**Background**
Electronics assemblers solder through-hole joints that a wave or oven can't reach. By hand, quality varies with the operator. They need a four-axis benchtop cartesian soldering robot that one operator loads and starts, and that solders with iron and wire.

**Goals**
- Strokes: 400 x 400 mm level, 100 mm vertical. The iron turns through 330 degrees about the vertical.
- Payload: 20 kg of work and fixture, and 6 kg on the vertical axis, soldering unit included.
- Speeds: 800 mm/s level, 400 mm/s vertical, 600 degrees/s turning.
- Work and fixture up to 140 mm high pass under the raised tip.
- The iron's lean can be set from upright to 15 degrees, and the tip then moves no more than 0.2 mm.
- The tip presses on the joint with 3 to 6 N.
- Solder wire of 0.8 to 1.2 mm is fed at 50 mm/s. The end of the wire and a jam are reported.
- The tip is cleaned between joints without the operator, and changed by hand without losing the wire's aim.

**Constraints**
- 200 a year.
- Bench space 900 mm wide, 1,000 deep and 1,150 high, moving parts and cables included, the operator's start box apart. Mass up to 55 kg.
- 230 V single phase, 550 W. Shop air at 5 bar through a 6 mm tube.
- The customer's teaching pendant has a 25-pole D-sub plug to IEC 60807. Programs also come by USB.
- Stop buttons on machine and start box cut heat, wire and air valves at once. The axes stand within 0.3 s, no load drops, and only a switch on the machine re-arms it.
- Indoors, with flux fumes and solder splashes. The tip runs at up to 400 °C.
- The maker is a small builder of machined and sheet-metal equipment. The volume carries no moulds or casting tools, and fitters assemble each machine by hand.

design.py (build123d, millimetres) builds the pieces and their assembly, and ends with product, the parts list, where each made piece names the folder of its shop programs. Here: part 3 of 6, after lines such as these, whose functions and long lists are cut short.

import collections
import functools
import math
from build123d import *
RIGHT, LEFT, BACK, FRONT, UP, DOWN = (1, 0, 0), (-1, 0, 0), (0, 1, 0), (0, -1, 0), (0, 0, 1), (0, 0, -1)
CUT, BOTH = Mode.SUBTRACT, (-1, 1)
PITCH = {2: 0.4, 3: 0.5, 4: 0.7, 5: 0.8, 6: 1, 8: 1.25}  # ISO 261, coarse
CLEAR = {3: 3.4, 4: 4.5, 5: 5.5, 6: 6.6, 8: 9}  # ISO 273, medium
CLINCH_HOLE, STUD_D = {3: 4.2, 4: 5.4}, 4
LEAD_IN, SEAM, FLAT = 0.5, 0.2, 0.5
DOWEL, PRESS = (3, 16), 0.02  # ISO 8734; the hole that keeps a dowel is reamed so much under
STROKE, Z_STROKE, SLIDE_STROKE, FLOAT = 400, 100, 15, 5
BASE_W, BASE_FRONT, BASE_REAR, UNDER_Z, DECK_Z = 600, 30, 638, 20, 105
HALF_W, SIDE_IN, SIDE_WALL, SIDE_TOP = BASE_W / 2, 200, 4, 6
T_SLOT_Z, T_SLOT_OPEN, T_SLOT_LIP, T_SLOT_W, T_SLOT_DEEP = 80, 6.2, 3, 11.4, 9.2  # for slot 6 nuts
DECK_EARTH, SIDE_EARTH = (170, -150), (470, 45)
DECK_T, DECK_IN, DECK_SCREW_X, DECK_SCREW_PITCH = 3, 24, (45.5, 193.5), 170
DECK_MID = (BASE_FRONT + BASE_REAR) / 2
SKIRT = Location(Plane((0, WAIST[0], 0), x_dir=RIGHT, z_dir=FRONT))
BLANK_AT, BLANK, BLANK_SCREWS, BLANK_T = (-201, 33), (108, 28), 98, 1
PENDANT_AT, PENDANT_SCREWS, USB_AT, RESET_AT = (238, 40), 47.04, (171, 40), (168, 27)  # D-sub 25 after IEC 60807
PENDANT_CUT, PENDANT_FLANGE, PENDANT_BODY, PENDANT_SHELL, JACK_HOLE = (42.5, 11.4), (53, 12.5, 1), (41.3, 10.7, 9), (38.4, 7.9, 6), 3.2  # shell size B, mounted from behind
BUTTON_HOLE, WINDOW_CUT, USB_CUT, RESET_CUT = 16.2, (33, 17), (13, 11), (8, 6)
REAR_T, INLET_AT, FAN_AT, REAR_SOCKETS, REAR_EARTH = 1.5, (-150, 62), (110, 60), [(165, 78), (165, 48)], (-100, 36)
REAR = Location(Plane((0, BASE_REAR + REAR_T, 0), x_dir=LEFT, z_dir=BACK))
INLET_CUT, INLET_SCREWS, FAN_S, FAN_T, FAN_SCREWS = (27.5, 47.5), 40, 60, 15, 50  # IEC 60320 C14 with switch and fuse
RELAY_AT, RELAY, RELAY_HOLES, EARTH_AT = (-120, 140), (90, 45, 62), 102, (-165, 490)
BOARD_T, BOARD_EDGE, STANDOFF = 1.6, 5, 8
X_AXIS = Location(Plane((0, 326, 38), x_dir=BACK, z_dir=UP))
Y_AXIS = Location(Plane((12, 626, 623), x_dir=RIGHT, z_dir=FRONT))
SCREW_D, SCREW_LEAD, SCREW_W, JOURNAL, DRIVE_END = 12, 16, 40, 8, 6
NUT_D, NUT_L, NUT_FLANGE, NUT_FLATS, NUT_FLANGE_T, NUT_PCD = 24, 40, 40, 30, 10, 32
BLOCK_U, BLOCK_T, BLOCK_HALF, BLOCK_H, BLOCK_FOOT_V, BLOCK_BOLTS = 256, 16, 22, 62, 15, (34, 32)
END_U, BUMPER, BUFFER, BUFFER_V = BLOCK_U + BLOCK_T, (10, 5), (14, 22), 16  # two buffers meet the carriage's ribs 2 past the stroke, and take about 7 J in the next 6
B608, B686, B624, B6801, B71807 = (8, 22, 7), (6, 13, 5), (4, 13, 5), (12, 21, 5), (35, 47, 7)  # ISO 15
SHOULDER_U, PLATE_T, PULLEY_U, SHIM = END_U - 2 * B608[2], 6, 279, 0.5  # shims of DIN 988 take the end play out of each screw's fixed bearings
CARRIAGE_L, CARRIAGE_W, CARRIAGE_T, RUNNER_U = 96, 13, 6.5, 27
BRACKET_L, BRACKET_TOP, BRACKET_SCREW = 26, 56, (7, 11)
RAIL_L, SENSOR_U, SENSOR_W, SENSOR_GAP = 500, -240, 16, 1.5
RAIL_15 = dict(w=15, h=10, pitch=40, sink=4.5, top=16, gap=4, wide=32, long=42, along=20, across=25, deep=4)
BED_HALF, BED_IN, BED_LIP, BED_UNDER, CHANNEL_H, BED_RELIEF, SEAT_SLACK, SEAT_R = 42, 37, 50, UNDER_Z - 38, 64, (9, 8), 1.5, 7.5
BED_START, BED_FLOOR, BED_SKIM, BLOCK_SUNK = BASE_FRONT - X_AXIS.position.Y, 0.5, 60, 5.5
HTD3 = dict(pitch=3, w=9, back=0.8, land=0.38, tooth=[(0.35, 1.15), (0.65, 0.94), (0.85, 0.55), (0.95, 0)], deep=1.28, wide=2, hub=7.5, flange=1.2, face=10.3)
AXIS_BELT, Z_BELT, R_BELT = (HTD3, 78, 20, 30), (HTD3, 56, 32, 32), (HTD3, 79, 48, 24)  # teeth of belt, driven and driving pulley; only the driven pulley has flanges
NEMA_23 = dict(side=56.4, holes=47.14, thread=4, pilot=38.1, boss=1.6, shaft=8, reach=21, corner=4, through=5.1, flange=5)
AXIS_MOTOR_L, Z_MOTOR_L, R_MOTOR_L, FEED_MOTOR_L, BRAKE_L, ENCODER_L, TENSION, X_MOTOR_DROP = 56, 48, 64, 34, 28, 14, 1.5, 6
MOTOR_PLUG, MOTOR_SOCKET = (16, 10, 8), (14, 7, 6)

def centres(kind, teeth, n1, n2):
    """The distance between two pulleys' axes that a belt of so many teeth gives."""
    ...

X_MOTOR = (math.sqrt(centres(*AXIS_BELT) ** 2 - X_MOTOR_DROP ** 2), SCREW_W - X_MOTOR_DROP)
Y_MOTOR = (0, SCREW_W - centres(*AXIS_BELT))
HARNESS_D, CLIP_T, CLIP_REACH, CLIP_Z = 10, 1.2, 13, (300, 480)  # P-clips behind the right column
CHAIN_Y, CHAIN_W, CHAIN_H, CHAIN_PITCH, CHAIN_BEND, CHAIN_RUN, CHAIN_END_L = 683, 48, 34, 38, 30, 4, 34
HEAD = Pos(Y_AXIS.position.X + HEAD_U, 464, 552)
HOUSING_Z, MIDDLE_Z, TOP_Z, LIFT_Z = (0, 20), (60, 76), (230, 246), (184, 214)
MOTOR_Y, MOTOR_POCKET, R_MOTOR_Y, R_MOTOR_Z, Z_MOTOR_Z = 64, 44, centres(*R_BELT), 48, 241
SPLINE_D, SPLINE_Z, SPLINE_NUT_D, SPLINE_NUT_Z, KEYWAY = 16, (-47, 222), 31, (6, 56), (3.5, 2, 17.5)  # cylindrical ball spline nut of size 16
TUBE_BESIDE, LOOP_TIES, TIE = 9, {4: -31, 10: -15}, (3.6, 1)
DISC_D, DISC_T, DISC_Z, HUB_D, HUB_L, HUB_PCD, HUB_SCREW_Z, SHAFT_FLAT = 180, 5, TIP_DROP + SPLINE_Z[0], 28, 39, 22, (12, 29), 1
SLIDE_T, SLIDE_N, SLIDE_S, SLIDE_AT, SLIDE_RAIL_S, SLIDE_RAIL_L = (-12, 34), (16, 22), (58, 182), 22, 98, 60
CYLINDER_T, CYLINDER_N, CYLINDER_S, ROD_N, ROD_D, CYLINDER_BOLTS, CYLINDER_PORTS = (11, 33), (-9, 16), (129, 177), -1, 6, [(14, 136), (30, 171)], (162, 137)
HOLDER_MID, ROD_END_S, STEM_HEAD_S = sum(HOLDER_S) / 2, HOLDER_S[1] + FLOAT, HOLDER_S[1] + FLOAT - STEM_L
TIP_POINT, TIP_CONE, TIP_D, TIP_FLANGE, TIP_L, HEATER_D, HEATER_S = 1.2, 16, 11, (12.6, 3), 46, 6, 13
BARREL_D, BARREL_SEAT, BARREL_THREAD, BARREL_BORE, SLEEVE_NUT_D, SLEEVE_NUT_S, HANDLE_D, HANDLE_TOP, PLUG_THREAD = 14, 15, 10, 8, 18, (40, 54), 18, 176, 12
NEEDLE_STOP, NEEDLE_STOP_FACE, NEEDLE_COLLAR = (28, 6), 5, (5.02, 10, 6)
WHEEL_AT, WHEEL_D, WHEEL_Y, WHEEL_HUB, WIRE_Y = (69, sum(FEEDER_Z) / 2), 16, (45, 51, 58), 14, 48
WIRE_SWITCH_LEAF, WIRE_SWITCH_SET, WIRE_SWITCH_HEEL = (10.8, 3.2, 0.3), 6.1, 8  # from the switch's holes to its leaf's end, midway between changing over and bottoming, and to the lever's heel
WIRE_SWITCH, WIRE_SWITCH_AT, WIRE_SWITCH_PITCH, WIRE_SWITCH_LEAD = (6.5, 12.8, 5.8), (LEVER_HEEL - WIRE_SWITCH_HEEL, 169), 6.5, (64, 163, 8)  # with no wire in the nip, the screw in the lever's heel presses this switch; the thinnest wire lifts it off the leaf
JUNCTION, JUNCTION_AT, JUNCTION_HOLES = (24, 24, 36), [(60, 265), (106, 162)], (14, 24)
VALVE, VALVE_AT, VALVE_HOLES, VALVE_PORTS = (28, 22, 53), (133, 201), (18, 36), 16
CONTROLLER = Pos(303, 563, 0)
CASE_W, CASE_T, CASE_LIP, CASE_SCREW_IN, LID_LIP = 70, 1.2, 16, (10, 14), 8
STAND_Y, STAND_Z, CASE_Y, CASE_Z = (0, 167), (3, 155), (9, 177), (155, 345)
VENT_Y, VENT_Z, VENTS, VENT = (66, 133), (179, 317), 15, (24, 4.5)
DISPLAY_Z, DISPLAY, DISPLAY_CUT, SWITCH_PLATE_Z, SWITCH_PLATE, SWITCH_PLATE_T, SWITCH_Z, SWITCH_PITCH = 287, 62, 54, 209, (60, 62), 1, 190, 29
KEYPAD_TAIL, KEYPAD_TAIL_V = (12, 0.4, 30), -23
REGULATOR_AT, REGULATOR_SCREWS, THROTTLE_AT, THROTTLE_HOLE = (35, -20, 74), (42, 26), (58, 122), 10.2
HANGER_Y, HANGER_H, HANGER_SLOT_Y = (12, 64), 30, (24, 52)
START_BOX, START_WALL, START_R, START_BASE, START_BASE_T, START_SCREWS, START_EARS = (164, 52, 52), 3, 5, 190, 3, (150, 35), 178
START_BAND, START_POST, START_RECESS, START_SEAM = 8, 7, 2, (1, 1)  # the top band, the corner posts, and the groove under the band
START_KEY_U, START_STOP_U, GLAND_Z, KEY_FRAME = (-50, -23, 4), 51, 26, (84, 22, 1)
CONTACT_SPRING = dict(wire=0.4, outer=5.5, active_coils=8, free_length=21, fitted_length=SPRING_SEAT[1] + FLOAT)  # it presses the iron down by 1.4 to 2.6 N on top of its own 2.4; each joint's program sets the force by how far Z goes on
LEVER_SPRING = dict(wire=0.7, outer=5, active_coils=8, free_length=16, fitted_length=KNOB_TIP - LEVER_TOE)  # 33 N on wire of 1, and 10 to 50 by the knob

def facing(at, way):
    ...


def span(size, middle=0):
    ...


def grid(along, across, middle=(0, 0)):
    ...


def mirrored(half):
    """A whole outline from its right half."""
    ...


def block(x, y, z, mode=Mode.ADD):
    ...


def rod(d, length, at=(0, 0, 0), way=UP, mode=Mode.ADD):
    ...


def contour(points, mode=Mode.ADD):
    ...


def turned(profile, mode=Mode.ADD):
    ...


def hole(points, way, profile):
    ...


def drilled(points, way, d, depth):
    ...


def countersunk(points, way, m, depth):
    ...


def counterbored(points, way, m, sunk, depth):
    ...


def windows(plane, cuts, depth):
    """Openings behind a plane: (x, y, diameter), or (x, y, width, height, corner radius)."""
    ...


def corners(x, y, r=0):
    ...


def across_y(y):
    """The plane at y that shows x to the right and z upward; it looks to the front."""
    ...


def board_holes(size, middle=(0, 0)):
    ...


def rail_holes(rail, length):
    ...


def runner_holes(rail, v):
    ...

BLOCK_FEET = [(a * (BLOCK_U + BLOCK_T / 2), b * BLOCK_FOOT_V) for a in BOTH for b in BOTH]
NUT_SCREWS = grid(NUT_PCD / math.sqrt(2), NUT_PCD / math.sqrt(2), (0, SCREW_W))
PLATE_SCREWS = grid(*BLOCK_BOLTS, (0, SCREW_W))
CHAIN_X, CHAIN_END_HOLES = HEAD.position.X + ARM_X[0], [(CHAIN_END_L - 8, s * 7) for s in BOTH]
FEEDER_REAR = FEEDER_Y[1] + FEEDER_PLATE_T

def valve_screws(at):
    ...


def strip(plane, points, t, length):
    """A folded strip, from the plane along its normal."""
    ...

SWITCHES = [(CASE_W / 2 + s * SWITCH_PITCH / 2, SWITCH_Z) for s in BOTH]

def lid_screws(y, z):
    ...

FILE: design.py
def make_controller_lid():
    t, step, (front, back), (low, top) = CASE_T, (VENT_Z[1] - VENT_Z[0]) / (VENTS - 1), CASE_Y, CASE_Z
    with BuildPart() as lid:
        strip(across_y(back), [(CASE_W, low + SEAM), (CASE_W, top), (0, top)], t, back - front - t)
        strip(Plane.YZ, [(front + LID_LIP, top), (front - t - SEAM, top), (front - t - SEAM, top - LID_LIP)], t, CASE_W - 3 * t)  # the lip over the case's front
        block((CASE_W - t, CASE_W), (front, front + t), (low + SEAM, top - 3 * t))
        windows(Plane.YZ.offset(CASE_W), [*[(*p, CLEAR[3]) for p in lid_screws(CASE_Y, CASE_Z)], *[(y, VENT_Z[0] + k * step, *VENT, VENT[1] / 2) for y in VENT_Y for k in range(VENTS)]], t)
    return lid.part


def make_switch_plate():
    with BuildPart() as plate:
        with BuildSketch():
            RectangleRounded(*SWITCH_PLATE, 2)
            with Locations(*[(x - CASE_W / 2, z - SWITCH_PLATE_Z) for x, z in SWITCHES]):
                Circle(BUTTON_HOLE / 2, mode=CUT)
        extrude(amount=SWITCH_PLATE_T)
    return plate.part


def make_hanger():
    """It spaces the stand from the base."""
    t = CONTROLLER.position.X - HALF_W
    with BuildPart() as plate:
        with BuildSketch(Plane.YZ):
            contour(corners(HANGER_Y, span(HANGER_H, T_SLOT_Z), 3))
        extrude(amount=-t)
        windows(Plane.YZ, [(y, T_SLOT_Z, CLEAR[5]) for y in HANGER_SLOT_Y], t)
    return plate.part


# ---------------------------------------------------------------- Start box

def make_start_box():
    (length, width, top), wall = START_BOX, START_WALL
    with BuildPart() as box:
        with BuildSketch(Plane.XY.offset(START_BASE_T)):
            RectangleRounded(length, width, START_R)
        extrude(amount=top - START_BASE_T)
        fillet(box.faces().sort_by(Axis.Z)[-1].edges(), 3)
        with BuildSketch(Plane.XY.offset(top - START_BAND)):
            RectangleRounded(length, width, START_R)
            RectangleRounded(length - 2 * START_SEAM[1], width - 2 * START_SEAM[1], START_R - START_SEAM[1], mode=CUT)
        extrude(amount=-START_SEAM[0], mode=CUT)
        for s in BOTH:
            block(span(length - 2 * START_POST), span(2 * START_RECESS, s * width / 2), (START_BASE_T, top - START_BAND), CUT)
        with BuildSketch(Plane.XY.offset(START_BASE_T)):
            RectangleRounded(length - 2 * wall, width - 2 * (wall + START_RECESS), START_R - wall)
        extrude(amount=top - START_BASE_T - wall, mode=CUT)
        for p in grid(*START_SCREWS):
            rod(10, 10, (*p, START_BASE_T))
        drilled([(*p, START_BASE_T) for p in grid(*START_SCREWS)], UP, 4, 8)  # for heat-set inserts
        drilled([(u, 0, top) for u in (*START_KEY_U, START_STOP_U)], DOWN, BUTTON_HOLE + 0.2, wall)
        drilled([(length / 2, 0, GLAND_Z)], LEFT, BUTTON_HOLE + 0.2, wall)
    return box.part


def make_key_frame():
    with BuildPart() as plate:
        with BuildSketch():
            RectangleRounded(*KEY_FRAME[:2], 1)
            with Locations(*[(u - START_KEY_U[1], 0) for u in START_KEY_U]):
                Circle(BUTTON_HOLE / 2, mode=CUT)
        extrude(amount=KEY_FRAME[2])
    return plate.part


def make_start_base():
    with BuildPart() as base:
        with BuildSketch():
            RectangleRounded(START_BASE, START_BOX[1], START_R)
        extrude(amount=START_BASE_T)
        windows(Plane.XY.offset(START_BASE_T), [(s * START_EARS / 2, 0, CLEAR[5], 20, CLEAR[5] / 2) for s in BOTH], START_BASE_T)
        countersunk([(*p, 0) for p in grid(*START_SCREWS)], UP, 3, START_BASE_T)
    return base.part


# ---------------------------------------------------------------- Springs, as tubes of their fitted length

def coil(spring):
    turned([(spring["outer"] - 2 * spring["wire"], 0), (spring["outer"], 0), (spring["outer"], spring["fitted_length"]), (spring["outer"] - 2 * spring["wire"], spring["fitted_length"])])


def make_contact_spring():
    with BuildPart() as spring:
        coil(CONTACT_SPRING)
    return spring.part


def make_lever_spring():
    with BuildPart() as spring:
        coil(LEVER_SPRING)
    return spring.part


# ---------------------------------------------------------------- Standard parts and bought units

HEADS = {"ISO4762": {2: (3.8, 2), 3: (5.5, 3), 4: (7, 4), 5: (8.5, 5), 6: (10, 6), 8: (13, 8)}, "ISO7380": {3: (5.7, 1.65), 4: (7.6, 2.2), 5: (9.5, 2.75), 6: (10.5, 3.3)}}
KEY = {2: 1.5, 3: 2, 4: 2.5, 5: 3, 6: 4, 8: 5}  # hexagon sockets across flats
FOOT, FOOT_SEAT, SLOT_NUT, SENSOR_L, GAP = (38, 32, 20), 5.6, (17, 10.6, 5), 35, 0.05
LOCKNUT, STOP_PLATE_T, PANEL_NUT, KEY_HEAD, ELBOW_AXIS, ELBOW_REACH, FITTING_L, GLAND_L = (13, 6), 1, (21, 4), (24, 18, 6), (12, 23), 18.5, 14.5, 23
AXIS_NUT_U = -BRACKET_L / 2 - NUT_FLANGE_T

Z_SHOULDER = TOP_Z[1] - 2 * B608[2]
PLUG_S, PLUG_D, PISTON_D, PISTON_S, ELEMENT_TOP, CONTACT_S = (179, 189, 197), 18, 10, (135, 141), 42, (116, 128)
START_PLUG_Z, PLUG_REACH, CABLE_PLUG_Z, WASHER_T, THIN_WASHER_T = (0, 20, 28), 26, (2, 8, 42), 0.8, 0.5
HARNESS_NOSE, LINK_NOSE = 16, 12  # neither plug fits the other's socket


def hexagon(across, length, at=0, mode=Mode.ADD):
    with BuildSketch(Plane.XY.offset(at)) as sketch:
        RegularPolygon(across / 2, 6, major_radius=False)
    extrude(sketch.sketch, amount=length, mode=mode)


def revolved(*profile):
    with BuildPart() as part:
        turned(profile)
    return part.part


def ring(bore, d, length, at=0):
    return revolved((bore, at), (d, at), (d, at + length), (bore, at + length))


@functools.cache
def screw(standard, m, length):
    d, h = HEADS.get(standard, {}).get(m, (0, 0))
    head = {"ISO4762": [(m, 0), (d, 0), (d, h - 0.3), (d - 0.6, h)], "ISO7380": [(m, 0), (d, 0), (d, 0.2 * h), (0.8 * d, 0.7 * h), (0.5 * d, h)], "ISO10642": [(m, -0.62 * m), (2.24 * m, 0)], "ISO4026": [(m, 0)]}[standard]
    with BuildPart() as part:
        turned([(0, -length), (m - PITCH[m], -length), (m, PITCH[m] / 2 - length), *head, (0, h)])
        hexagon(m / 2 if standard == "ISO4026" else KEY[m], -0.4 * m, h, CUT)
    return part.part


def collared_screw(m, length, collar, head):
    """A screw with a captive washer or a ground shoulder, (diameter, length), under its head."""
    with BuildPart() as part:
        turned([(0, -length), (m, -length), (m, 0), (collar[0], 0), (collar[0], collar[1]), (head[0], collar[1]), (head[0], collar[1] + head[1]), (0, collar[1] + head[1])])
        hexagon(KEY[m], -1.5, collar[1] + head[1], CUT)
    return part.part


def thumb_screw(length):
    return revolved((0, -length), (3, -length), (3, 0), (6, 0), (6, 5), (12, 5), (12, 7), (11, 7.5), (0, 7.5))


def nut(m, across, height):
    with BuildPart() as part:
        hexagon(across, height)
        rod(m, height, mode=CUT)
    return part.part


@functools.cache
def clinch_nut(m):
    d, h = {3: (6.3, 1.5), 4: (7.9, 2)}[m]
    return revolved((m, -0.9), (CLINCH_HOLE[m], -0.9), (CLINCH_HOLE[m], 0), (d, 0), (d, h), (m, h))


def pin(d, length, at=0):
    return revolved((0, at), (d - 0.6, at), (d, at + 0.3), (d, at + length - 0.3), (d - 0.6, at + length), (0, at + length))


def slot_nut():
    with BuildPart() as part:
        block(span(SLOT_NUT[0]), span(SLOT_NUT[1]), (-SLOT_NUT[2], 0))
        block(span(SLOT_NUT[0]), span(5.9), (0, 0.9))
        rod(5, 7, (0, 0, -6), mode=CUT)
    return part.part


def circlip():
    with BuildPart() as part:
        turned([(7.6, 0), (10.6, 0), (10.6, 0.8), (7.6, 0.8)])
        block((0, 6), span(1.5), (0, 0.8), CUT)
    return part.part


def p_clip():
    """It lies on z = 0, with its cable along y and its screw toward x."""
    r = HARNESS_D / 2 + CLIP_T
    with BuildPart() as part:
        rod(2 * r, HARNESS_D, (0, -HARNESS_D / 2, r), BACK)
        block((0, CLIP_REACH + 5), span(HARNESS_D), (0, 2 * CLIP_T))
        rod(HARNESS_D, HARNESS_D, (0, -HARNESS_D / 2, r), BACK, CUT)
        drilled([(CLIP_REACH, 0, 0)], UP, 4.4, 2 * CLIP_T)
    return part.part


def cable_tie():
    """Round the harness, which runs along z, and the air tube behind it."""
    (wide, t), r = TIE, HARNESS_D / 2
    with BuildPart() as part:
        with BuildSketch():
            for more, mode in ((t, Mode.ADD), (0, CUT)):
                make_hull([Edge.make_circle(r + more), Pos(0, TUBE_BESIDE) * Edge.make_circle(2 + more)], mode=mode)
        extrude(amount=wide / 2, both=True)
        block((r + t / 2, r + t + 4.5), span(5), span(wide + 2))
    return part.part


def ring_terminal():
    with BuildPart() as part:
        rod(8, 0.8)
        block((0, 14), span(4), (0, 0.8))
        block((8, 16), span(4), (0, 4))
        rod(4.3, 0.8, mode=CUT)
    return part.part


def foot():
    top, low, height = FOOT
    return revolved((6.4, 0), (top, 0), (low, -height, 2), (13, -height), (13, -FOOT_SEAT), (6.4, -FOOT_SEAT))


def bumper(size):
    d, height = size
    return revolved((0, -8), (4, -8), (4, 0), (d, 0), (d, height, 1), (0, height))


def inner_ring(size):
    bore, d, w = size
    return ring(bore, bore + 0.32 * (d - bore), w)


def outer_ring(size):
    """With its balls and seals."""
    bore, d, w = size
    inside, land = bore + 0.32 * (d - bore) + 2 * GAP, d - 0.32 * (d - bore)
    return revolved((inside, 0.3), (land, 0.3), (land, 0), (d, 0), (d, w), (land, w), (land, w - 0.3), (inside, w - 0.3))


def rail(size, length):
    """Along x, standing on z = 0."""
    with BuildPart() as part:
        block(span(length), span(size["w"]), (0, size["h"]))
        for s in BOTH:
            block(span(length), span(1.6, s * size["w"] / 2), span(1.6, size["h"] - 2.5), CUT)
        counterbored([(u, 0, size["h"]) for u in rail_holes(size, length)], DOWN, 3, size["sink"], size["h"])
    return part.part


def runner(size):
    along = span(size["long"])
    with BuildPart() as part:
        block(along, span(size["wide"]), (size["gap"], size["top"]))
        block(along, span(size["w"] + 2 * GAP), (0, size["h"] + GAP), CUT)
        for s in BOTH:
            block(along, span(1.5, s * size["w"] / 2), span(1.5, size["h"] - 2.5))
        drilled([(*p, size["top"]) for p in grid(size["along"], size["across"])], DOWN, 3, size["deep"])
    return part.part


def ball_screw(d, shoulder, tail, groove, end=20):
    """Along z. The fixed end has a journal, M8 x 1 and an end so long with a flat for the pulley; tail is the other end's (diameter, shoulder, length)."""
    (journal, start, length), drive = tail, shoulder + 2 * B608[2] + 6
    clip = [(journal, start - 7.9), (7.6, start - 7.9), (7.6, start - 7), (journal, start - 7)] if groove else []
    with BuildPart() as part:
        turned([(0, start - length), (journal - 0.6, start - length), (journal, start - length + 0.3), *clip, (journal, start), (d, start), (d, shoulder), (JOURNAL, shoulder), (JOURNAL, drive), (DRIVE_END, drive), (DRIVE_END, drive + end), (0, drive + end)])
        block((DRIVE_END / 2 - FLAT, DRIVE_END), span(DRIVE_END), (drive + 1, drive + end), CUT)
    return part.part


def ball_nut(d, body, flange, holes, m):
    """The flange, (diameter, flats, thickness), lies above z = 0, and the body below."""
    with BuildPart() as part:
        rod(flange[0], flange[2])
        block(span(flange[0]), span(flange[1]), (0, flange[2]), Mode.INTERSECT)
        rod(body[0] - 0.02, body[1], way=DOWN)
        drilled([(0, 0, flange[2])], DOWN, d + 2 * GAP, flange[2] + body[1])
        drilled([(*p, flange[2]) for p in grid(*holes)], DOWN, CLEAR[m], flange[2])
    return part.part


def spline_shaft():
    (low, top), shoulder, r = SPLINE_Z, LIFT_Z[1] - 2 * B6801[2], SPLINE_D / 2
    with BuildPart() as part:
        turned([(0, low), (SPLINE_D - 1, low), (SPLINE_D, low + 0.5), (SPLINE_D, shoulder), (B6801[0], shoulder), (B6801[0], top), (0, top)])  # M12 x 1 at the top
        for s in BOTH:
            block(span(2.5), span(2.4, s * r), (low, shoulder), CUT)  # the grooves run out at the lower end, which enters the nut
        block((-r, SHAFT_FLAT - r), span(SPLINE_D), (low, low + HUB_L - 4), CUT)
        drilled([(0, 0, low)], UP, 5, 14)
    return part.part


def spline_nut():
    (low, top), d, bore, (wide, deep, long) = SPLINE_NUT_Z, SPLINE_NUT_D - 0.02, SPLINE_D + 2 * GAP, KEYWAY
    with BuildPart() as part:
        turned([(bore, low), (d - 1, low), (d, low + 0.5), (d, top - 0.5), (d - 1, top), (bore, top)])
        for s in BOTH:
            block(span(2.4), span(2.3, s * SPLINE_D / 2), SPLINE_NUT_Z)
        block(span(wide), span(2 * deep, -SPLINE_NUT_D / 2), span(long, (low + top) / 2), CUT)
    return part.part


def stator(frame, length):
    """Its face lies on z = 0, and the shaft points up."""
    holes = grid(frame["holes"], frame["holes"])
    with BuildPart() as part:
        block(span(frame["side"]), span(frame["side"]), (-length, 0))
        chamfer(part.edges().filter_by(Axis.Z), frame["corner"] * 0.7)
        rod(frame["pilot"], frame["boss"])
        drilled([(0, 0, frame["boss"])], DOWN, frame["shaft"] + 2 * GAP, frame["boss"] + 5)
        hole([(0, 0, -5)], DOWN, [(0.6 * frame["side"] + 0.4, 0), (0.6 * frame["side"] + 0.4, length - 10), (0, length - 10)])
        drilled([(*p, 0) for p in holes], DOWN, frame.get("through", frame["thread"]), frame.get("flange", 2 * frame["thread"] - 1))
        if "flange" in frame:
            drilled([(*p, -frame["flange"]) for p in holes], DOWN, 11, length)
    return part.part


def rotor(frame, length):
    d, core = frame["shaft"], 0.6 * frame["side"]
    with BuildPart() as part:
        turned([(0, 5.1 - length), (core, 5.1 - length), (core, -5.1), (d, -5.1), (d, frame["reach"] - 0.4), (d - 0.8, frame["reach"]), (0, frame["reach"])])
        block((d / 2 - FLAT, d), span(d), (frame["boss"] + 3, frame["reach"]), CUT)
    return part.part


def motor_back(side, length):
    """A brake's or an encoder's case, below z = 0."""
    with BuildPart() as part:
        with BuildSketch():
            RectangleRounded(side, side, side / 4)
        extrude(amount=-length)
    return part.part


def plug_nose(mode):
    """One corner is cut off, so that it goes in one way only, and a barb latches it."""
    (x0, x1), (y0, y1) = span(MOTOR_SOCKET[0], -MOTOR_PLUG[0] / 2), span(MOTOR_SOCKET[1])
    with BuildSketch() as sketch:
        contour([(x0, y0), (x1, y0), (x1, y1 - 2), (x1 - 2, y1), (x0, y1)])
    extrude(sketch.sketch, amount=-MOTOR_SOCKET[2], mode=mode)
    with BuildSketch(Plane.YZ.offset((x0 + x1) / 2)) as barb:
        contour([(y0, -MOTOR_SOCKET[2]), (y0, -3), (y0 - 0.5, -3), (y0 - 0.5, -3.5)])
    extrude(barb.sketch, amount=2, both=True, mode=mode)


def encoder(side):
    """Its back lies on z = 0, with the socket for all the motor's leads."""
    with BuildPart() as part:
        add(motor_back(side, ENCODER_L))
        plug_nose(CUT)
    return part.part


def motor_plug():
    """Its cable leaves along x."""
    with BuildPart() as part:
        block((-MOTOR_PLUG[0], 0), span(MOTOR_PLUG[1]), (0, MOTOR_PLUG[2]))
        plug_nose(Mode.ADD)
    return part.part


def wire_switch():
    """It lies on z = 0, with its holes on the y axis and its leaf, pressed in, toward x."""
    (deep, long, thick), (reach, wide, t) = WIRE_SWITCH, WIRE_SWITCH_LEAF
    hinge, side = deep - 1.2, (thick - wide) / 2
    with BuildPart() as part:
        block((-1.5, deep - 1.5), span(long), (0, thick))
        rod(1.2, wide, (hinge, reach / 2, side))
        with BuildSketch(Plane.XY.offset(side)):
            contour([(hinge + t / 2, reach / 2), (hinge - t / 2, reach / 2), (WIRE_SWITCH_SET - t, -reach / 2), (WIRE_SWITCH_SET, -reach / 2)])
        extrude(amount=wide)
        drilled([(0, y, 0) for y in span(WIRE_SWITCH_PITCH)], UP, 2.2, thick)
    return part.part


def pitch_radius(kind, teeth):
    return teeth * kind["pitch"] / math.tau


def hub_d(bore):
    return bore + 8


def pulley(kind, teeth, bore, flanged=True):
    """The hub's end lies on z = 0; the set screw and one groove lie along x."""
    r, hub, t, deep, wide = pitch_radius(kind, teeth) - kind["land"], kind["hub"], kind["flange"], kind["deep"], kind["wide"] / 2
    rim = math.sqrt(r ** 2 - wide ** 2)
    groove = [(rim, -wide), (r - 0.7 * deep, -0.8 * wide), (r - deep, -0.35 * wide), (r - deep, 0.35 * wide), (r - 0.7 * deep, 0.8 * wide), (rim, wide)]
    with BuildPart() as part:
        with BuildSketch(Plane.XY.offset(hub + t)):
            contour([tuple(Vector(x, y).rotate(Axis.Z, 360 * k / teeth))[:2] for k in range(teeth) for x, y in groove])
        extrude(amount=kind["face"])
        rod(hub_d(bore), hub + t)
        for z in (hub, hub + t + kind["face"]) if flanged else ():
            rod(2 * r + 3.5, t, (0, 0, z))
        rod(bore, hub + 2 * t + kind["face"], mode=CUT)
        rod(3, bore + 8, (0, 0, hub / 2), RIGHT, CUT)
    return part.part


def belt_point(drive, s, h):
    """The point s along a belt, clockwise from the top of the driven pulley at the origin, and h outside its pitch line."""
    kind, _, n1, n2 = drive
    r1, r2, c = pitch_radius(kind, n1), pitch_radius(kind, n2), centres(*drive)
    a = math.asin((r1 - r2) / c)
    run, wrap = c * math.cos(a), r2 * (math.pi - 2 * a)
    if s < run:
        return (r1 + h) * math.sin(a) + s * math.cos(a), (r1 + h) * math.cos(a) - s * math.sin(a)
    if s < run + wrap:
        return c + (r2 + h) * math.sin(a + (s - run) / r2), (r2 + h) * math.cos(a + (s - run) / r2)
    if s < 2 * run + wrap:
        return c + (r2 + h) * math.sin(a) - (s - run - wrap) * math.cos(a), -(r2 + h) * math.cos(a) - (s - run - wrap) * math.sin(a)
    turn = a - math.pi / 2 - (s - 2 * run - wrap) / r1
    return (r1 + h) * math.cos(turn), (r1 + h) * math.sin(turn)


def belt(drive):
    """Drawn on its pulleys, the driving one along x; its middle lies on z = 0."""
    kind, teeth, n1, n2 = drive
    tooth = [(s * u, -kind["land"] - depth) for s in BOTH for u, depth in kind["tooth"][::s]]
    r1, r2, c = pitch_radius(kind, n1) + kind["back"], pitch_radius(kind, n2) + kind["back"], centres(*drive)
    a = math.asin((r1 - r2) / c)
    p, q = (r1 * math.sin(a), r1 * math.cos(a)), (c + r2 * math.sin(a), r2 * math.cos(a))
    with BuildPart() as part:
        with BuildSketch():
            with BuildLine():
                Line(p, q)
                ThreePointArc(q, (c + r2, 0), (q[0], -q[1]))
                Line((q[0], -q[1]), (p[0], -p[1]))
                ThreePointArc((p[0], -p[1]), (-r1, 0), p)
            make_face()
            contour([belt_point(drive, (k + 0.5) * kind["pitch"] + u, h) for k in range(teeth) for u, h in tooth], CUT)
        extrude(amount=kind["w"] / 2, both=True)
    return part.part


def carrier_cheeks(x, reach, outer):
    """A pair of side plates, round about the pin at x: outer ones with eyes, or inner ones with pins."""
    for s in BOTH:
        y = s * (CHAIN_W / 2 - (0 if outer else 2.2))
        rod(CHAIN_H, 2, (x, y, 0), (0, -s, 0))
        block((x, reach), (y, y - 2 * s), span(CHAIN_H))
        rod(8.2 if outer else 8, 2.2, (x, s * CHAIN_W / 2, 0), (0, -s, 0), CUT if outer else Mode.ADD)


@functools.cache
def carrier_link():
    middle = CHAIN_PITCH / 2
    with BuildPart() as part:
        carrier_cheeks(0, middle + 1.5, True)
        carrier_cheeks(CHAIN_PITCH, middle - 1.5, False)
        for s in BOTH:
            block(span(12, middle), span(CHAIN_W), (s * CHAIN_H / 2, s * (CHAIN_H / 2 - 2)))
            block(span(3, middle), (s * CHAIN_W / 2, s * (CHAIN_W / 2 - 4.2)), span(CHAIN_H))
    return part.part


def carrier_end(outer):
    with BuildPart() as part:
        carrier_cheeks(0, CHAIN_END_L, outer)
        block((CHAIN_H / 2 + 1, CHAIN_END_L), span(CHAIN_W), (-CHAIN_H / 2, 3 - CHAIN_H / 2))
        drilled([(*p, -CHAIN_H / 2) for p in CHAIN_END_HOLES], UP, CLEAR[4], 3)
    return part.part


def sensor():
    """M5; it looks down from z = 0."""
    return revolved((0, 0), (4.4, 0), (5, 0.3), (5, SENSOR_L), (0, SENSOR_L))


def power_supply(size, holes, m):
    """It stands on z = 0, with its terminals at -x."""
    length, width, height = size
    with BuildPart() as part:
        block(span(length), span(width), (0, height))
        block((-length / 2, 14 - length / 2), span(width - 4), (height / 2, height), CUT)
        windows(Plane.XY.offset(height), [(10 * k + 5, 0, 4, width - 24, 2) for k in range(-5, 6)], 3)
        drilled([(*p, 0) for p in grid(*holes)], UP, m, 4.5)
    return part.part


def safety_relay():
    length, width, height = RELAY
    with BuildPart() as part:
        block(span(length), span(width), (0, height))
        for s in BOTH:
            block(span(24, s * length / 2), span(width), (height - 20, height), CUT)
        block(span(RELAY_HOLES + 12), span(16), (0, 3))
        drilled([(s * RELAY_HOLES / 2, 0, 0) for s in BOTH], UP, CLEAR[4], 3)
    return part.part


def fan():
    with BuildPart() as part:
        with BuildSketch():
            RectangleRounded(FAN_S, FAN_S, 4)
            Circle(FAN_S / 2 - 1.5, mode=CUT)
            Circle(14)
            with PolarLocations(FAN_S / 3, 7):
                Rectangle(FAN_S / 3, 3, rotation=20)
        extrude(amount=FAN_T)
        drilled([(*p, 0) for p in grid(FAN_SCREWS, FAN_SCREWS)], UP, 4, FAN_T)
    return part.part


def flanged_socket(flange, cut, screws, mouth, depth):
    """Its flange, 2 thick, lies on the panel at z = 0."""
    with BuildPart() as part:
        with BuildSketch():
            RectangleRounded(*flange, 3)
        extrude(amount=2)
        with BuildSketch():
            RectangleRounded(cut[0] - 0.7, cut[1] - 0.7, 2)
        extrude(amount=-depth)
        windows(Plane.XY.offset(2), mouth, 8)
        drilled([(s * screws / 2, 0, 0) for s in BOTH], UP, CLEAR[3], 2)
    return part.part


def pendant_socket():
    """The front of its flange lies on z = 0."""
    holes, t = [(x, 0, 0) for x in span(PENDANT_SCREWS)], PENDANT_FLANGE[2]
    with BuildPart() as part:
        for (wide, high, deep), way in ((PENDANT_FLANGE, -1), (PENDANT_BODY, -1), (PENDANT_SHELL, 1)):
            with BuildSketch():
                RectangleRounded(wide, high, 2)
            extrude(amount=way * deep)
        for at in holes:
            rod(5, t + 3, at, DOWN)
        windows(Plane.XY.offset(PENDANT_SHELL[2]), [(0, 0, PENDANT_SHELL[0] - 3, PENDANT_SHELL[1] - 3, 1)], 1)
        drilled(holes, DOWN, 3, t + 3)
    return part.part


def jack_post():
    with BuildPart() as part:
        hexagon(5, PENDANT_SHELL[2] - BLANK_T)
        rod(3, 6, way=DOWN)
        drilled([(0, 0, PENDANT_SHELL[2] - BLANK_T)], DOWN, 3, 4)
    return part.part


def snap_in(bezel, cut, depth, panel, face):
    """A unit that snaps into a panel of that thickness; face lists the recesses in its front."""
    half = cut[0] / 2
    with BuildPart() as part:
        with BuildSketch():
            RectangleRounded(*bezel[:2], 1)
        extrude(amount=bezel[2])
        with BuildSketch():
            RectangleRounded(cut[0] - 0.4, cut[1] - 0.4, 1)
        extrude(amount=-depth)
        with BuildSketch(Plane.XZ):
            contour(mirrored([(half - 0.3, -panel - 4), (half + 0.5, -panel - 0.5), (half + 0.5, -panel)]))
        extrude(amount=cut[1] / 4, both=True)
        windows(Plane.XY.offset(bezel[2]), face, 1)
    return part.part


def controller_display():
    with BuildPart() as part:
        add(snap_in((DISPLAY, DISPLAY, 4), (DISPLAY_CUT, DISPLAY_CUT), 22, CASE_T, [(-5.6, 20, 42, 12, 1), (0, 3, 31, 15, 1)]))
        windows(Plane.XY.offset(4), [(0, KEYPAD_TAIL_V, KEYPAD_TAIL[0] + 4, 3, 1)], KEYPAD_TAIL[2])  # for the keypad's tail
    return part.part


def keypad():
    """The keys round the display's window, below and to both sides of it."""
    step = (DISPLAY - 6) / 5
    with BuildPart() as part:
        block(span(5 * step), span(5 * step), (0, 0.4))
        block((-1.5 * step, 1.5 * step), (-0.7 * step, 2.5 * step), (0, 0.4), CUT)
        block((-2.5 * step, 0), (1.1 * step, 2.5 * step), (0, 0.4), CUT)
        for u, v in [*[(k, -1.6) for k in range(-2, 3)], (-2, 0), (2, 0), (2, 1.6)]:
            block(span(step - 2, u * step), span(1.4 * step - 2, v * step), (0, 1.6))
        block(span(KEYPAD_TAIL[0]), span(KEYPAD_TAIL[1], KEYPAD_TAIL_V), (-KEYPAD_TAIL[2], 0))
    return part.part


def panel_body(head, m=16, depth=26):
    """A switch, socket or valve with a threaded barrel; head is the outline (diameter, z) in front of the panel."""
    return revolved((0, -depth), (m - 1.5, -depth), (m - 1.5, -11), (m, -11), (m, 0), *head, (0, head[-1][1]))


def round_socket(nose):
    return panel_body([(20, 0), (20, CABLE_PLUG_Z[0]), (nose, CABLE_PLUG_Z[0]), (nose, CABLE_PLUG_Z[1])], depth=16)


def mushroom(d):
    return revolved((0, 5), (18, 5), (18, 8), (d - 3, 8), (d, 10), (d, 19, 3), (0.6 * d, 21, 10), (0, 21))


def legend_plate(size):
    with BuildPart() as part:
        with BuildSketch():
            RectangleRounded(*size, 3)
            Circle(BUTTON_HOLE / 2, mode=CUT)
        extrude(amount=STOP_PLATE_T)
    return part.part


def key_body():
    w, h, t = KEY_HEAD
    with BuildPart() as part:
        add(panel_body([(16, 1)]))
        block(span(w), span(h), (0, t))
        block(span(w - 3.9), span(h - 3.9), (2, t), CUT)
    return part.part


def key_lens():
    w, h, t = KEY_HEAD
    with BuildPart() as part:
        block(span(w - 4), span(h - 4), (2, t + 3))
        fillet(part.faces().sort_by(Axis.Z)[-1].edges(), 0.8)
    return part.part


def snap_bush(d, t):
    """It lines a hole of diameter d in a wall t thick."""
    return revolved((d - 2, -t - 2.5), (d - 0.6, -t - 2.5), (d + 0.8, -t - 0.4), (d + 0.8, -t), (d - 0.1, -t), (d - 0.1, 0), (d + 3, 0), (d + 3, 1.5), (d - 2, 1.5))


def hole_plug(d, t):
    with BuildPart() as part:
        add(snap_bush(d, t))
        rod(d, 1.5)
    return part.part


def gland():
    with BuildPart() as part:
        turned([(0, -8), (16, -8), (16, 0), (17, 0), (17, GLAND_L - 5), (19, GLAND_L - 5), (19, GLAND_L, 4), (0, GLAND_L)])
        hexagon(19, 4)
        hexagon(19, 9, 9)
        drilled([(0, 0, GLAND_L)], DOWN, 8, GLAND_L + 8)
    return part.part


def elbow(tube, outlets=1):
    """M5 below z = 0; the tubes leave along x, one over the other."""
    last = ELBOW_AXIS[outlets - 1]
    with BuildPart() as part:
        turned([(0, -3.5), (5, -3.5), (5, 0), (8, 0), (8, 4), (10.5, 4), (10.5, last + 5.25, 2), (0, last + 5.25)])
        for z in ELBOW_AXIS[:outlets]:
            rod(10, ELBOW_REACH, (0, 0, z), RIGHT)
            rod(tube, ELBOW_REACH, (0, 0, z), RIGHT, CUT)
        rod(2, last + 3.5, (0, 0, -3.5), mode=CUT)
    return part.part


def speed_elbow():
    top = ELBOW_AXIS[0] + 5.25
    with BuildPart() as part:
        add(elbow(4))
        turned([(0, top), (4, top), (4, top + 3), (7, top + 3), (7, top + 7), (0, top + 7)])
    return part.part


def fitting():
    return revolved((2, -3.5), (5, -3.5), (5, 0), (10, 0), (10, FITTING_L - 2), (8, FITTING_L - 2), (8, FITTING_L), (4, FITTING_L), (4, 2), (2, 2))


def valve_port(side, end):
    return Location(Plane((side * VALVE_PORTS / 2, end * VALVE[2] / 2, VALVE[1] / 2), x_dir=UP, z_dir=(0, end, 0)))


BLOW_PORTS = [valve_port(-1, -1), valve_port(1, -1)]  # in, out
SLIDE_PORTS = [*BLOW_PORTS, valve_port(1, 1)]  # out, back, in


def valve(ports):
    """It lies on z = 0, with its coil's plug at +y."""
    w, t, h = VALVE
    with BuildPart() as part:
        block(span(w), span(h), (0, t))
        fillet(part.edges().filter_by(Axis.Y), 1.5)
        block(span(10, -VALVE_PORTS / 2), (h / 2, h / 2 + 8), span(12, t / 2))
        drilled([(*p, t) for p in valve_screws((0, 0))], DOWN, CLEAR[3], t)
        for port in ports:
            drilled([port.position], -port.z_axis.direction, 5, 5)
    return part.part


def junction_box():
    """It lies on z = 0, with a cable entry at each end."""
    w, t, h = JUNCTION
    with BuildPart() as part:
        block(span(w), span(h), (0, t))
        fillet(part.edges().filter_by(Axis.Y), 2)
        rod(14, h + 16, (0, -h / 2 - 8, t / 2), BACK)
        counterbored([(s * JUNCTION_HOLES[0] / 2, s * JUNCTION_HOLES[1] / 2, t) for s in BOTH], DOWN, 3, t - 5, t)
    return part.part


def regulator_body():
    """The ports lie on the x axis, the gauge to the front and the bracket to the rear."""
    wall, (pitch, high) = -REGULATOR_AT[1], REGULATOR_SCREWS
    with BuildPart() as part:
        block(span(36), span(36), (-16, 16))
        fillet(part.edges().filter_by(Axis.Z), 5)
        rod(26, 6, (0, 0, 16))
        block(span(24), (0, wall), (-10, 16))
        block(span(pitch + 10), (wall - 2, wall), (10, high + 5))
        drilled([(s * pitch / 2, wall, high) for s in BOTH], FRONT, CLEAR[3], 2)
        for s in BOTH:
            drilled([(s * 18, 0, 0)], (-s, 0, 0), 5, 5)
        drilled([(0, 0, 22)], DOWN, 20, 7)
        drilled([(0, 0, -16)], UP, 24, 7)
        drilled([(0, -18, -3)], BACK, 10, 6)
    return part.part


def cylinder_body():
    with BuildPart() as part:
        block(CYLINDER_T, CYLINDER_N, CYLINDER_S)
        fillet(part.edges().filter_by(Axis.Z), 1.5)
        rod(ROD_D + 2 * GAP, PISTON_S[0] - CYLINDER_S[0], (SLIDE_AT, ROD_N, CYLINDER_S[0]), mode=CUT)
        rod(PISTON_D + 2 * GAP, PISTON_S[1] - PISTON_S[0] + SLIDE_STROKE, (SLIDE_AT, ROD_N, PISTON_S[0]), mode=CUT)
        drilled([(x, CYLINDER_N[0], s) for x, s in CYLINDER_BOLTS], BACK, CLEAR[3], CYLINDER_N[1] - CYLINDER_N[0])
        drilled([(CYLINDER_T[1], ROD_N, s) for s in CYLINDER_PORTS], LEFT, 5, 4.5)
    return part.part


def piston():
    return revolved((3, ROD_END_S), (ROD_D, ROD_END_S), (ROD_D, PISTON_S[0]), (PISTON_D, PISTON_S[0]), (PISTON_D, PISTON_S[1]), (0, PISTON_S[1]), (0, ROD_END_S + 8), (3, ROD_END_S + 8))


def tip():
    """The cartridge's iron-plated copper end. The element is swaged into it."""
    neck = TIP_L - TIP_FLANGE[1]
    return revolved((0, 0), (TIP_POINT, 0), (TIP_D, TIP_CONE), (TIP_D, neck), (TIP_FLANGE[0], neck), (TIP_FLANGE[0], TIP_L), (HEATER_D, TIP_L), (HEATER_D, HEATER_S), (0, HEATER_S))


def cartridge_socket():
    """It takes the cartridge's stem, and hangs from the handle's top, where M12 x 1 holds it and its plug."""
    low, (mouth, floor), d = HANDLE_TOP - BARREL_THREAD + 2, CONTACT_S, PLUG_THREAD - 1.5
    return revolved((HEATER_D - 1, mouth + 1), (HEATER_D + 1, mouth), (d, mouth), (d, low), (PLUG_THREAD, low), (PLUG_THREAD, HANDLE_TOP), (16, HANDLE_TOP), (16, PLUG_S[0]), (PLUG_THREAD, PLUG_S[0]), (PLUG_THREAD, PLUG_S[0] + 6),
                    (0, PLUG_S[0] + 6), (0, floor + 1), (HEATER_D - 1, floor + 1))


def set_collar():
    bore, d, length = NEEDLE_COLLAR
    with BuildPart() as part:
        add(ring(bore, d, length))
        rod(3, d, (0, 0, length / 2), FRONT, CUT)
    return part.part


def cable_plug(nose):
    low, floor, top = CABLE_PLUG_Z
    return revolved((nose, low), (nose + 4, low), (nose + 4, top - 14), (nose - 1, top - 10), (nose - 3, top), (0, top), (0, floor + 0.5), (nose, floor + 0.5))


def angled_plug(d, m, low, outlet, top):
    with BuildPart() as part:
        turned([(0, low), (d, low), (d, top, 5), (0, top)])
        rod(13, PLUG_REACH, (0, 0, outlet), RIGHT)
        rod(m, 7, (0, 0, low), mode=CUT)
    return part.part


# ---------------------------------------------------------------- Where each copy goes, in the order of assembly

PLACES, BODIES, JOINS, ROLES = collections.defaultdict(list), collections.defaultdict(list, frame=[]), [], {}
HERE = Location()
ALONG = Location(Plane((0, 0, 0), x_dir=BACK, z_dir=RIGHT))  # z along an axis's travel, x across it


def point(frame, *at):
    return [round(c, 4) for c in (frame * Pos(*at)).position]


def heading(frame, way):
    return [round(c, 6) for c in (frame * Pos(*way)).position - frame.position]


def against(way):
    return tuple(-c for c in way)


def fit(name, places, body="frame", role=None):
    """Places copies of a piece on a body, and gives their names; the first may be noted under a role."""
    places = places if isinstance(places, list) else [places]
    copies = [f"{name}-{len(PLACES[name]) + k + 1}" for k in range(len(places))]
    PLACES[name] += places
    BODIES[body] += copies
    ROLES[role] = copies[0]
    return copies


def put(copies, side=UP, travel=50, frame=HERE):
    return {"put": copies, "from": heading(frame, side), "travel": travel}


def routed(step, *moves):
    """The step, with further moves on its way out."""
    return {"put": step["put"], "path": [[c * step["travel"] for c in step["from"]], *map(list, moves)]}


def group(name, steps, side, travel, frame=HERE):
    return [{"group": name, "steps": steps}, put(["@" + name], side, travel, frame)]


def joined(copies, host, how="press"):
    JOINS.extend([copy, ROLES.get(host, host), how] for copy in copies)
    return copies


def screws(name, frame, points, way, body="frame", travel=0):
    """Screws whose heads bear at the points, driven along way."""
    return put(fit(name, [frame * facing(p, against(way)) for p in points], body), against(way), travel or int(name.split("x")[-1]) + 4, frame)


def inserts(name, frame, points, side, host, body="frame", then=None):
    """Clinch nuts, pressed in from that side; then is the move that brings them into a box."""
    step = put(joined(fit(name, [frame * facing(p, side) for p in points], body), host), side, 6, frame)
    return routed(step, *then) if then else step


def studs(name, frame, points, way, host):
    return put(joined(fit(name, [frame * facing(p, way) for p in points]), host), against(way), 15, frame)


def bearing(size, place, shaft, housing, side, travel, role=None):
    """shaft and housing: (body, copy); where the copy is named, that ring is pressed, or set in retaining compound."""
    rings = [fit(f"Bearing {size} {which} ring", place, body, f"{role} {which}") for which, (body, *_) in (("inner", shaft), ("outer", housing))]
    for copies, (_, host, *how) in zip(rings, (shaft, housing)):
        joined(copies if host else [], host, *how)
    return put(rings[0] + rings[1], side, travel, place)


def phased(drive, frame, driven, driving, z, toward):
    """Places of a belt and of both pulleys, whose grooves meet its teeth; toward: about where each set screw points."""
    kind, _, n1, n2 = drive
    r1, r2, c, half = pitch_radius(kind, n1), pitch_radius(kind, n2), centres(*drive), kind["pitch"] / 2
    a, line = math.asin((r1 - r2) / c), math.degrees(math.atan2(driving[1] - driven[1], driving[0] - driven[0]))
    turns = [line + 90 - math.degrees(a - half / r1), line + 90 - math.degrees(a + (half - c * math.cos(a)) / r2)]
    turns = [turn + round((goal - turn) * n / 360) * 360 / n for turn, goal, n in zip(turns, toward, (n1, n2))]
    return frame * Pos(*driven, z + kind["hub"] + kind["flange"] + kind["face"] / 2) * Rot(0, 0, line), *[frame * Pos(*at, z) * Rot(0, 0, turn) for at, turn in zip((driven, driving), turns)]


def pulley_on(name, kind, place, seat_r, body, role, side=UP, travel=25, length=4):
    """Its set screw bears on a flat, or in a keyway, so far from the axis."""
    return [put(fit(name, place, body, role), side, travel, place), screws(f"Set screw M3x{length}", place, [(seat_r + length, 0, kind["hub"] / 2)], LEFT, body)]


def belt_on(name, place, body, role):
    """An endless belt is looped round its flanged pulley while that is alone; the plain pulley then slides into it, and the motor is drawn back. Listed as wound"""
    return {"put": fit(name, place, body, role), "in_place": "wound"}


def with_belt(pulley_steps, belt_step, name, place):
    """The flanged pulley and its belt go on together, after the plain pulley."""
    return [*group(name, [pulley_steps[0], belt_step], UP, 25, place), pulley_steps[1]]


def socket_behind(place, length, lead):
    """The back of a motor's encoder, from which the cable leads that way."""
    return Location(Plane(point(place, 0, 0, -length - ENCODER_L), x_dir=lead, z_dir=heading(place, DOWN)))


MOTOR_PLACES = dict(table=X_AXIS * ALONG * Pos(*X_MOTOR, END_U), head=Y_AXIS * ALONG * Pos(*Y_MOTOR, END_U), lift=HEAD * Pos(0, MOTOR_Y, Z_MOTOR_Z), turn=HEAD * Pos(0, R_MOTOR_Y, R_MOTOR_Z) * Rot(180, 0, 0),
                    feed=HEAD * Location(Plane((WHEEL_AT[0], FEEDER_REAR, WHEEL_AT[1]), x_dir=RIGHT, z_dir=FRONT)))
SOCKETS = {role: socket_behind(MOTOR_PLACES[role], length, lead) for role, length, lead in (
    ("table", AXIS_MOTOR_L, LEFT), ("head", AXIS_MOTOR_L, DOWN), ("lift", Z_MOTOR_L + BRAKE_L, BACK), ("turn", R_MOTOR_L, BACK), ("feed", FEED_MOTOR_L, RIGHT))}


def motor(name, turned_to, body, role, brake_at=0):
    """A motor with its encoder, and perhaps a brake so far behind its face; then its cable's plug."""
    place, socket = MOTOR_PLACES[role], SOCKETS[role]
    copies = fit(f"{name} stator", place, body, f"{role} stator") + fit(f"{name} rotor", turned_to, f"{role} rotor", f"{role} rotor") + fit(f"{name} encoder", socket, body, f"{role} encoder")
    return [put(copies + (fit(f"{name} brake", place * Pos(0, 0, -brake_at), body) if brake_at else []), DOWN, 30, place), put(joined(fit("Motor plug", socket, body), f"{role} encoder", "snap"), UP, 8, socket)]


def proximity(name, place, wall, body):
    """It looks down from its place; its locknut bears so far behind its face."""
    return [put(fit(name, place, body), UP, SENSOR_L + 5, place), put(fit("Thin nut M5", place * Pos(0, 0, wall), body), UP, SENSOR_L, place)]

def linear_axis(name, frame, u, size, rail_v, rail_w, floor, motor_at, foot_screw):
    """Rails, carriage, screw, bearings, motor and belt of the table's or the head's axis."""
    title, shaft, here, along = name.capitalize(), f"{name} screw", frame * Pos(u, 0, 0), frame * ALONG
    belt_place, small, large = phased(AXIS_BELT, along, (0, SCREW_W), motor_at, PULLEY_U, (90, 0 if name == "table" else 270))
    rails, top, clear, tail = [frame * Pos(0, s * rail_v, rail_w) for s in BOTH], CARRIAGE_W + CARRIAGE_T, 2 * PULLEY_U + 100, -BLOCK_U - 2
    on_axis, width, bolts = (lambda at: along * Pos(0, SCREW_W, at)), size["w"], grid(NEMA_23["holes"], NEMA_23["holes"], motor_at)
    steps = [put(fit(f"Rail {width}", rails), UP, 90, frame),
             screws("Cap screw M3x12" if size is RAIL_15 else "Cap screw M3x10", frame, [(at, s * rail_v, rail_w + size["h"] - size["sink"]) for s in BOTH for at in rail_holes(size, RAIL_L)], DOWN),
             *group(f"{name} carriage", [
                 put(fit(f"{title} carriage", here, name)), put(fit("Nut bracket", here, name), UP, 60, frame),
                 screws("Countersunk screw M4x14", here, [(BRACKET_SCREW[0], s * BRACKET_SCREW[1], CARRIAGE_W) for s in BOTH], UP, name),
                 put(fit(f"Runner {width}", [here * Pos(*p, rail_w) for p in grid(2 * RUNNER_U, 2 * rail_v)], name), DOWN, 20, frame),
                 screws("Cap screw M3x6", here, [(*p, top - 3.5) for p in runner_holes(size, rail_v)], DOWN, name),
                 put(fit("Axis ball screw", small * Pos(0, 0, -PULLEY_U), shaft, shaft) + fit("Axis ball nut", here * ALONG * Pos(0, SCREW_W, -BRACKET_L / 2) * Rot(180, 0, 90), name, f"{name} nut"), LEFT, clear, frame),
                 screws("Cap screw M4x20", here, [(AXIS_NUT_U, *p) for p in NUT_SCREWS], RIGHT, name)], LEFT, clear, frame)]
    for piece, place in (("Fixed block", frame * Pos(BLOCK_U, 0, 0)), ("Floating block", frame * Pos(-BLOCK_U, 0, 0) * Rot(0, 0, 180))):
        steps += group(f"{name} {piece.lower()}", [put(fit(piece, place, role=f"{name} {piece}")), put(fit("Buffer", [place * facing((0, s * BUFFER_V, SCREW_W), LEFT) for s in BOTH]), LEFT, 12, place)], RIGHT, 70, place)
    return [*steps, screws(foot_screw, frame, [(*p, floor + BLOCK_SUNK) for p in BLOCK_FEET], UP),
            put(fit("Shim ring", on_axis(SHOULDER_U - SHIM)), RIGHT, 45, frame), *[bearing("708", on_axis(SHOULDER_U + k * B608[2]), (shaft, None), ("frame", None), UP, 45) for k in (0, 1)],
            put(fit("Locknut M8x1", on_axis(END_U), shaft), RIGHT, 30, frame),
            bearing("608", on_axis(tail - B608[2]), (shaft, shaft), ("frame", None), DOWN, 50),
            put(fit("Circlip", on_axis(tail - B608[2] - 0.85), shaft), LEFT, 45, frame),
            *group(f"{name} motor", [
                put(fit(f"{title} motor plate", along * Pos(0, 0, END_U))),
                *motor("Axis motor", large * Pos(0, 0, END_U - PULLEY_U), "frame", name),
                screws("Cap screw M4x18", along, [(*p, END_U - NEMA_23["flange"]) for p in bolts], UP, travel=AXIS_MOTOR_L + ENCODER_L + 20),
                put(fit("Locknut M4", [along * Pos(*p, END_U + PLATE_T) for p in bolts]), RIGHT, 12, frame)], RIGHT, 90, frame),
            screws("Cap screw M4x16", along, [(*p, END_U + PLATE_T) for p in PLATE_SCREWS], DOWN),
            *pulley_on("Pulley 30", HTD3, large, NEMA_23["shaft"] / 2 - FLAT, f"{name} rotor", f"{name} motor pulley"),
            *with_belt(pulley_on("Pulley 20", HTD3, small, DRIVE_END / 2 - FLAT, shaft, f"{name} screw pulley"), belt_on("Axis belt", belt_place, "frame", f"{name} belt"), f"{name} belt", small)]


def earth_terminal(place):
    """A toothed washer under it bites through paint and anodising."""
    return [put(fit("Toothed washer M4", place), UP, 14, place), put(fit("Earth terminal", place * Pos(0, 0, THIN_WASHER_T)), UP, 14, place)]


def earth(place, t, host):
    """A stud of its own, which points up from the sheet's far face."""
    return [studs("Stud M4x12", place, [(0, 0, 0)], UP, host), *earth_terminal(place * Pos(0, 0, t)), put(fit("Locknut M4", place * Pos(0, 0, t + THIN_WASHER_T + WASHER_T)), UP, 14, place)]


def dowels(frame, points, side, host, body):
    """They end flush with the points, on that side."""
    return put(joined(fit("Dowel 3x16", [frame * facing(p, against(side)) for p in points], body), host), side, DOWEL[1] + 2, frame)


def mounted_board(name, frame, size, middles, host):
    holes = [p for at in middles for p in board_holes(size, at)]
    return [studs("Standoff M3x8", frame, [(*p, 0) for p in holes], UP, host), put(fit(name, [frame * Pos(*at, STANDOFF) for at in middles]), UP, 80, frame),
            screws("Button screw M3x6", frame, [(*p, STANDOFF + BOARD_T) for p in holes], DOWN, travel=70)]


def through_panel(names, place, t):
    """A unit whose barrel passes a panel t thick, and its nut."""
    return [put([copy for name in names for copy in fit(name, place)], UP, 32, place), put(fit("Panel nut", place * Pos(0, 0, -t - PANEL_NUT[1])), DOWN, 28, place)]


def key(colour, place, t):
    return through_panel([f"{colour} key body", f"{colour} key lens"], place, t)


def stop_button(size, place, t):
    return [put(fit(f"{size} stop plate", place), UP, 10, place), *through_panel([f"{size} stop body", f"{size} stop head"], place * Pos(0, 0, STOP_PLATE_T), t + STOP_PLATE_T)]


def socket_on(name, place, t, pitch, host, then=None):
    holes = [(s * pitch / 2, 0) for s in BOTH]
    return [inserts("Clinch nut M3", place, [(*p, -t) for p in holes], DOWN, host, then=then), put(fit(name, place), UP, 32, place), screws("Button screw M3x8", place, [(*p, 2) for p in holes], DOWN)]


def snapped(name, place, host, body="frame"):
    return put(joined(fit(name, place, body), host, "snap"), UP, 30, place)


def slot_nuts(ys):
    return [put(fit("Slot nut", Location(Plane((HALF_W - T_SLOT_LIP, y, T_SLOT_Z), x_dir=BACK, z_dir=RIGHT))), BACK, BASE_REAR - y + 15) for y in ys]


X_SENSOR, Y_SENSOR = X_AXIS * facing((SENSOR_U, -BED_IN, SENSOR_W), FRONT), Y_AXIS * facing((SENSOR_U, 0, CARRIAGE_W - SENSOR_GAP), DOWN)
REAR_PLACES, REAR_STUD = [REAR * Pos(-x, z) for x, z in REAR_SOCKETS], REAR * Pos(-REAR_EARTH[0], REAR_EARTH[1]) * Rot(180, 0, 0)
PORTS_FACE = SKIRT * Pos(0, 0, BLANK_T)
DECKS = [Pos(0, DECK_MID, DECK_Z - DECK_T) * Rot(0, 0, turn) for turn in (0, 180)]
DECK_STUDS, SIDE_BOND = [place * Pos(*DECK_EARTH, DECK_T) * Rot(180, 0, -90) for place in DECKS], Location(Plane((-SIDE_IN, *SIDE_EARTH), x_dir=BACK, z_dir=RIGHT))
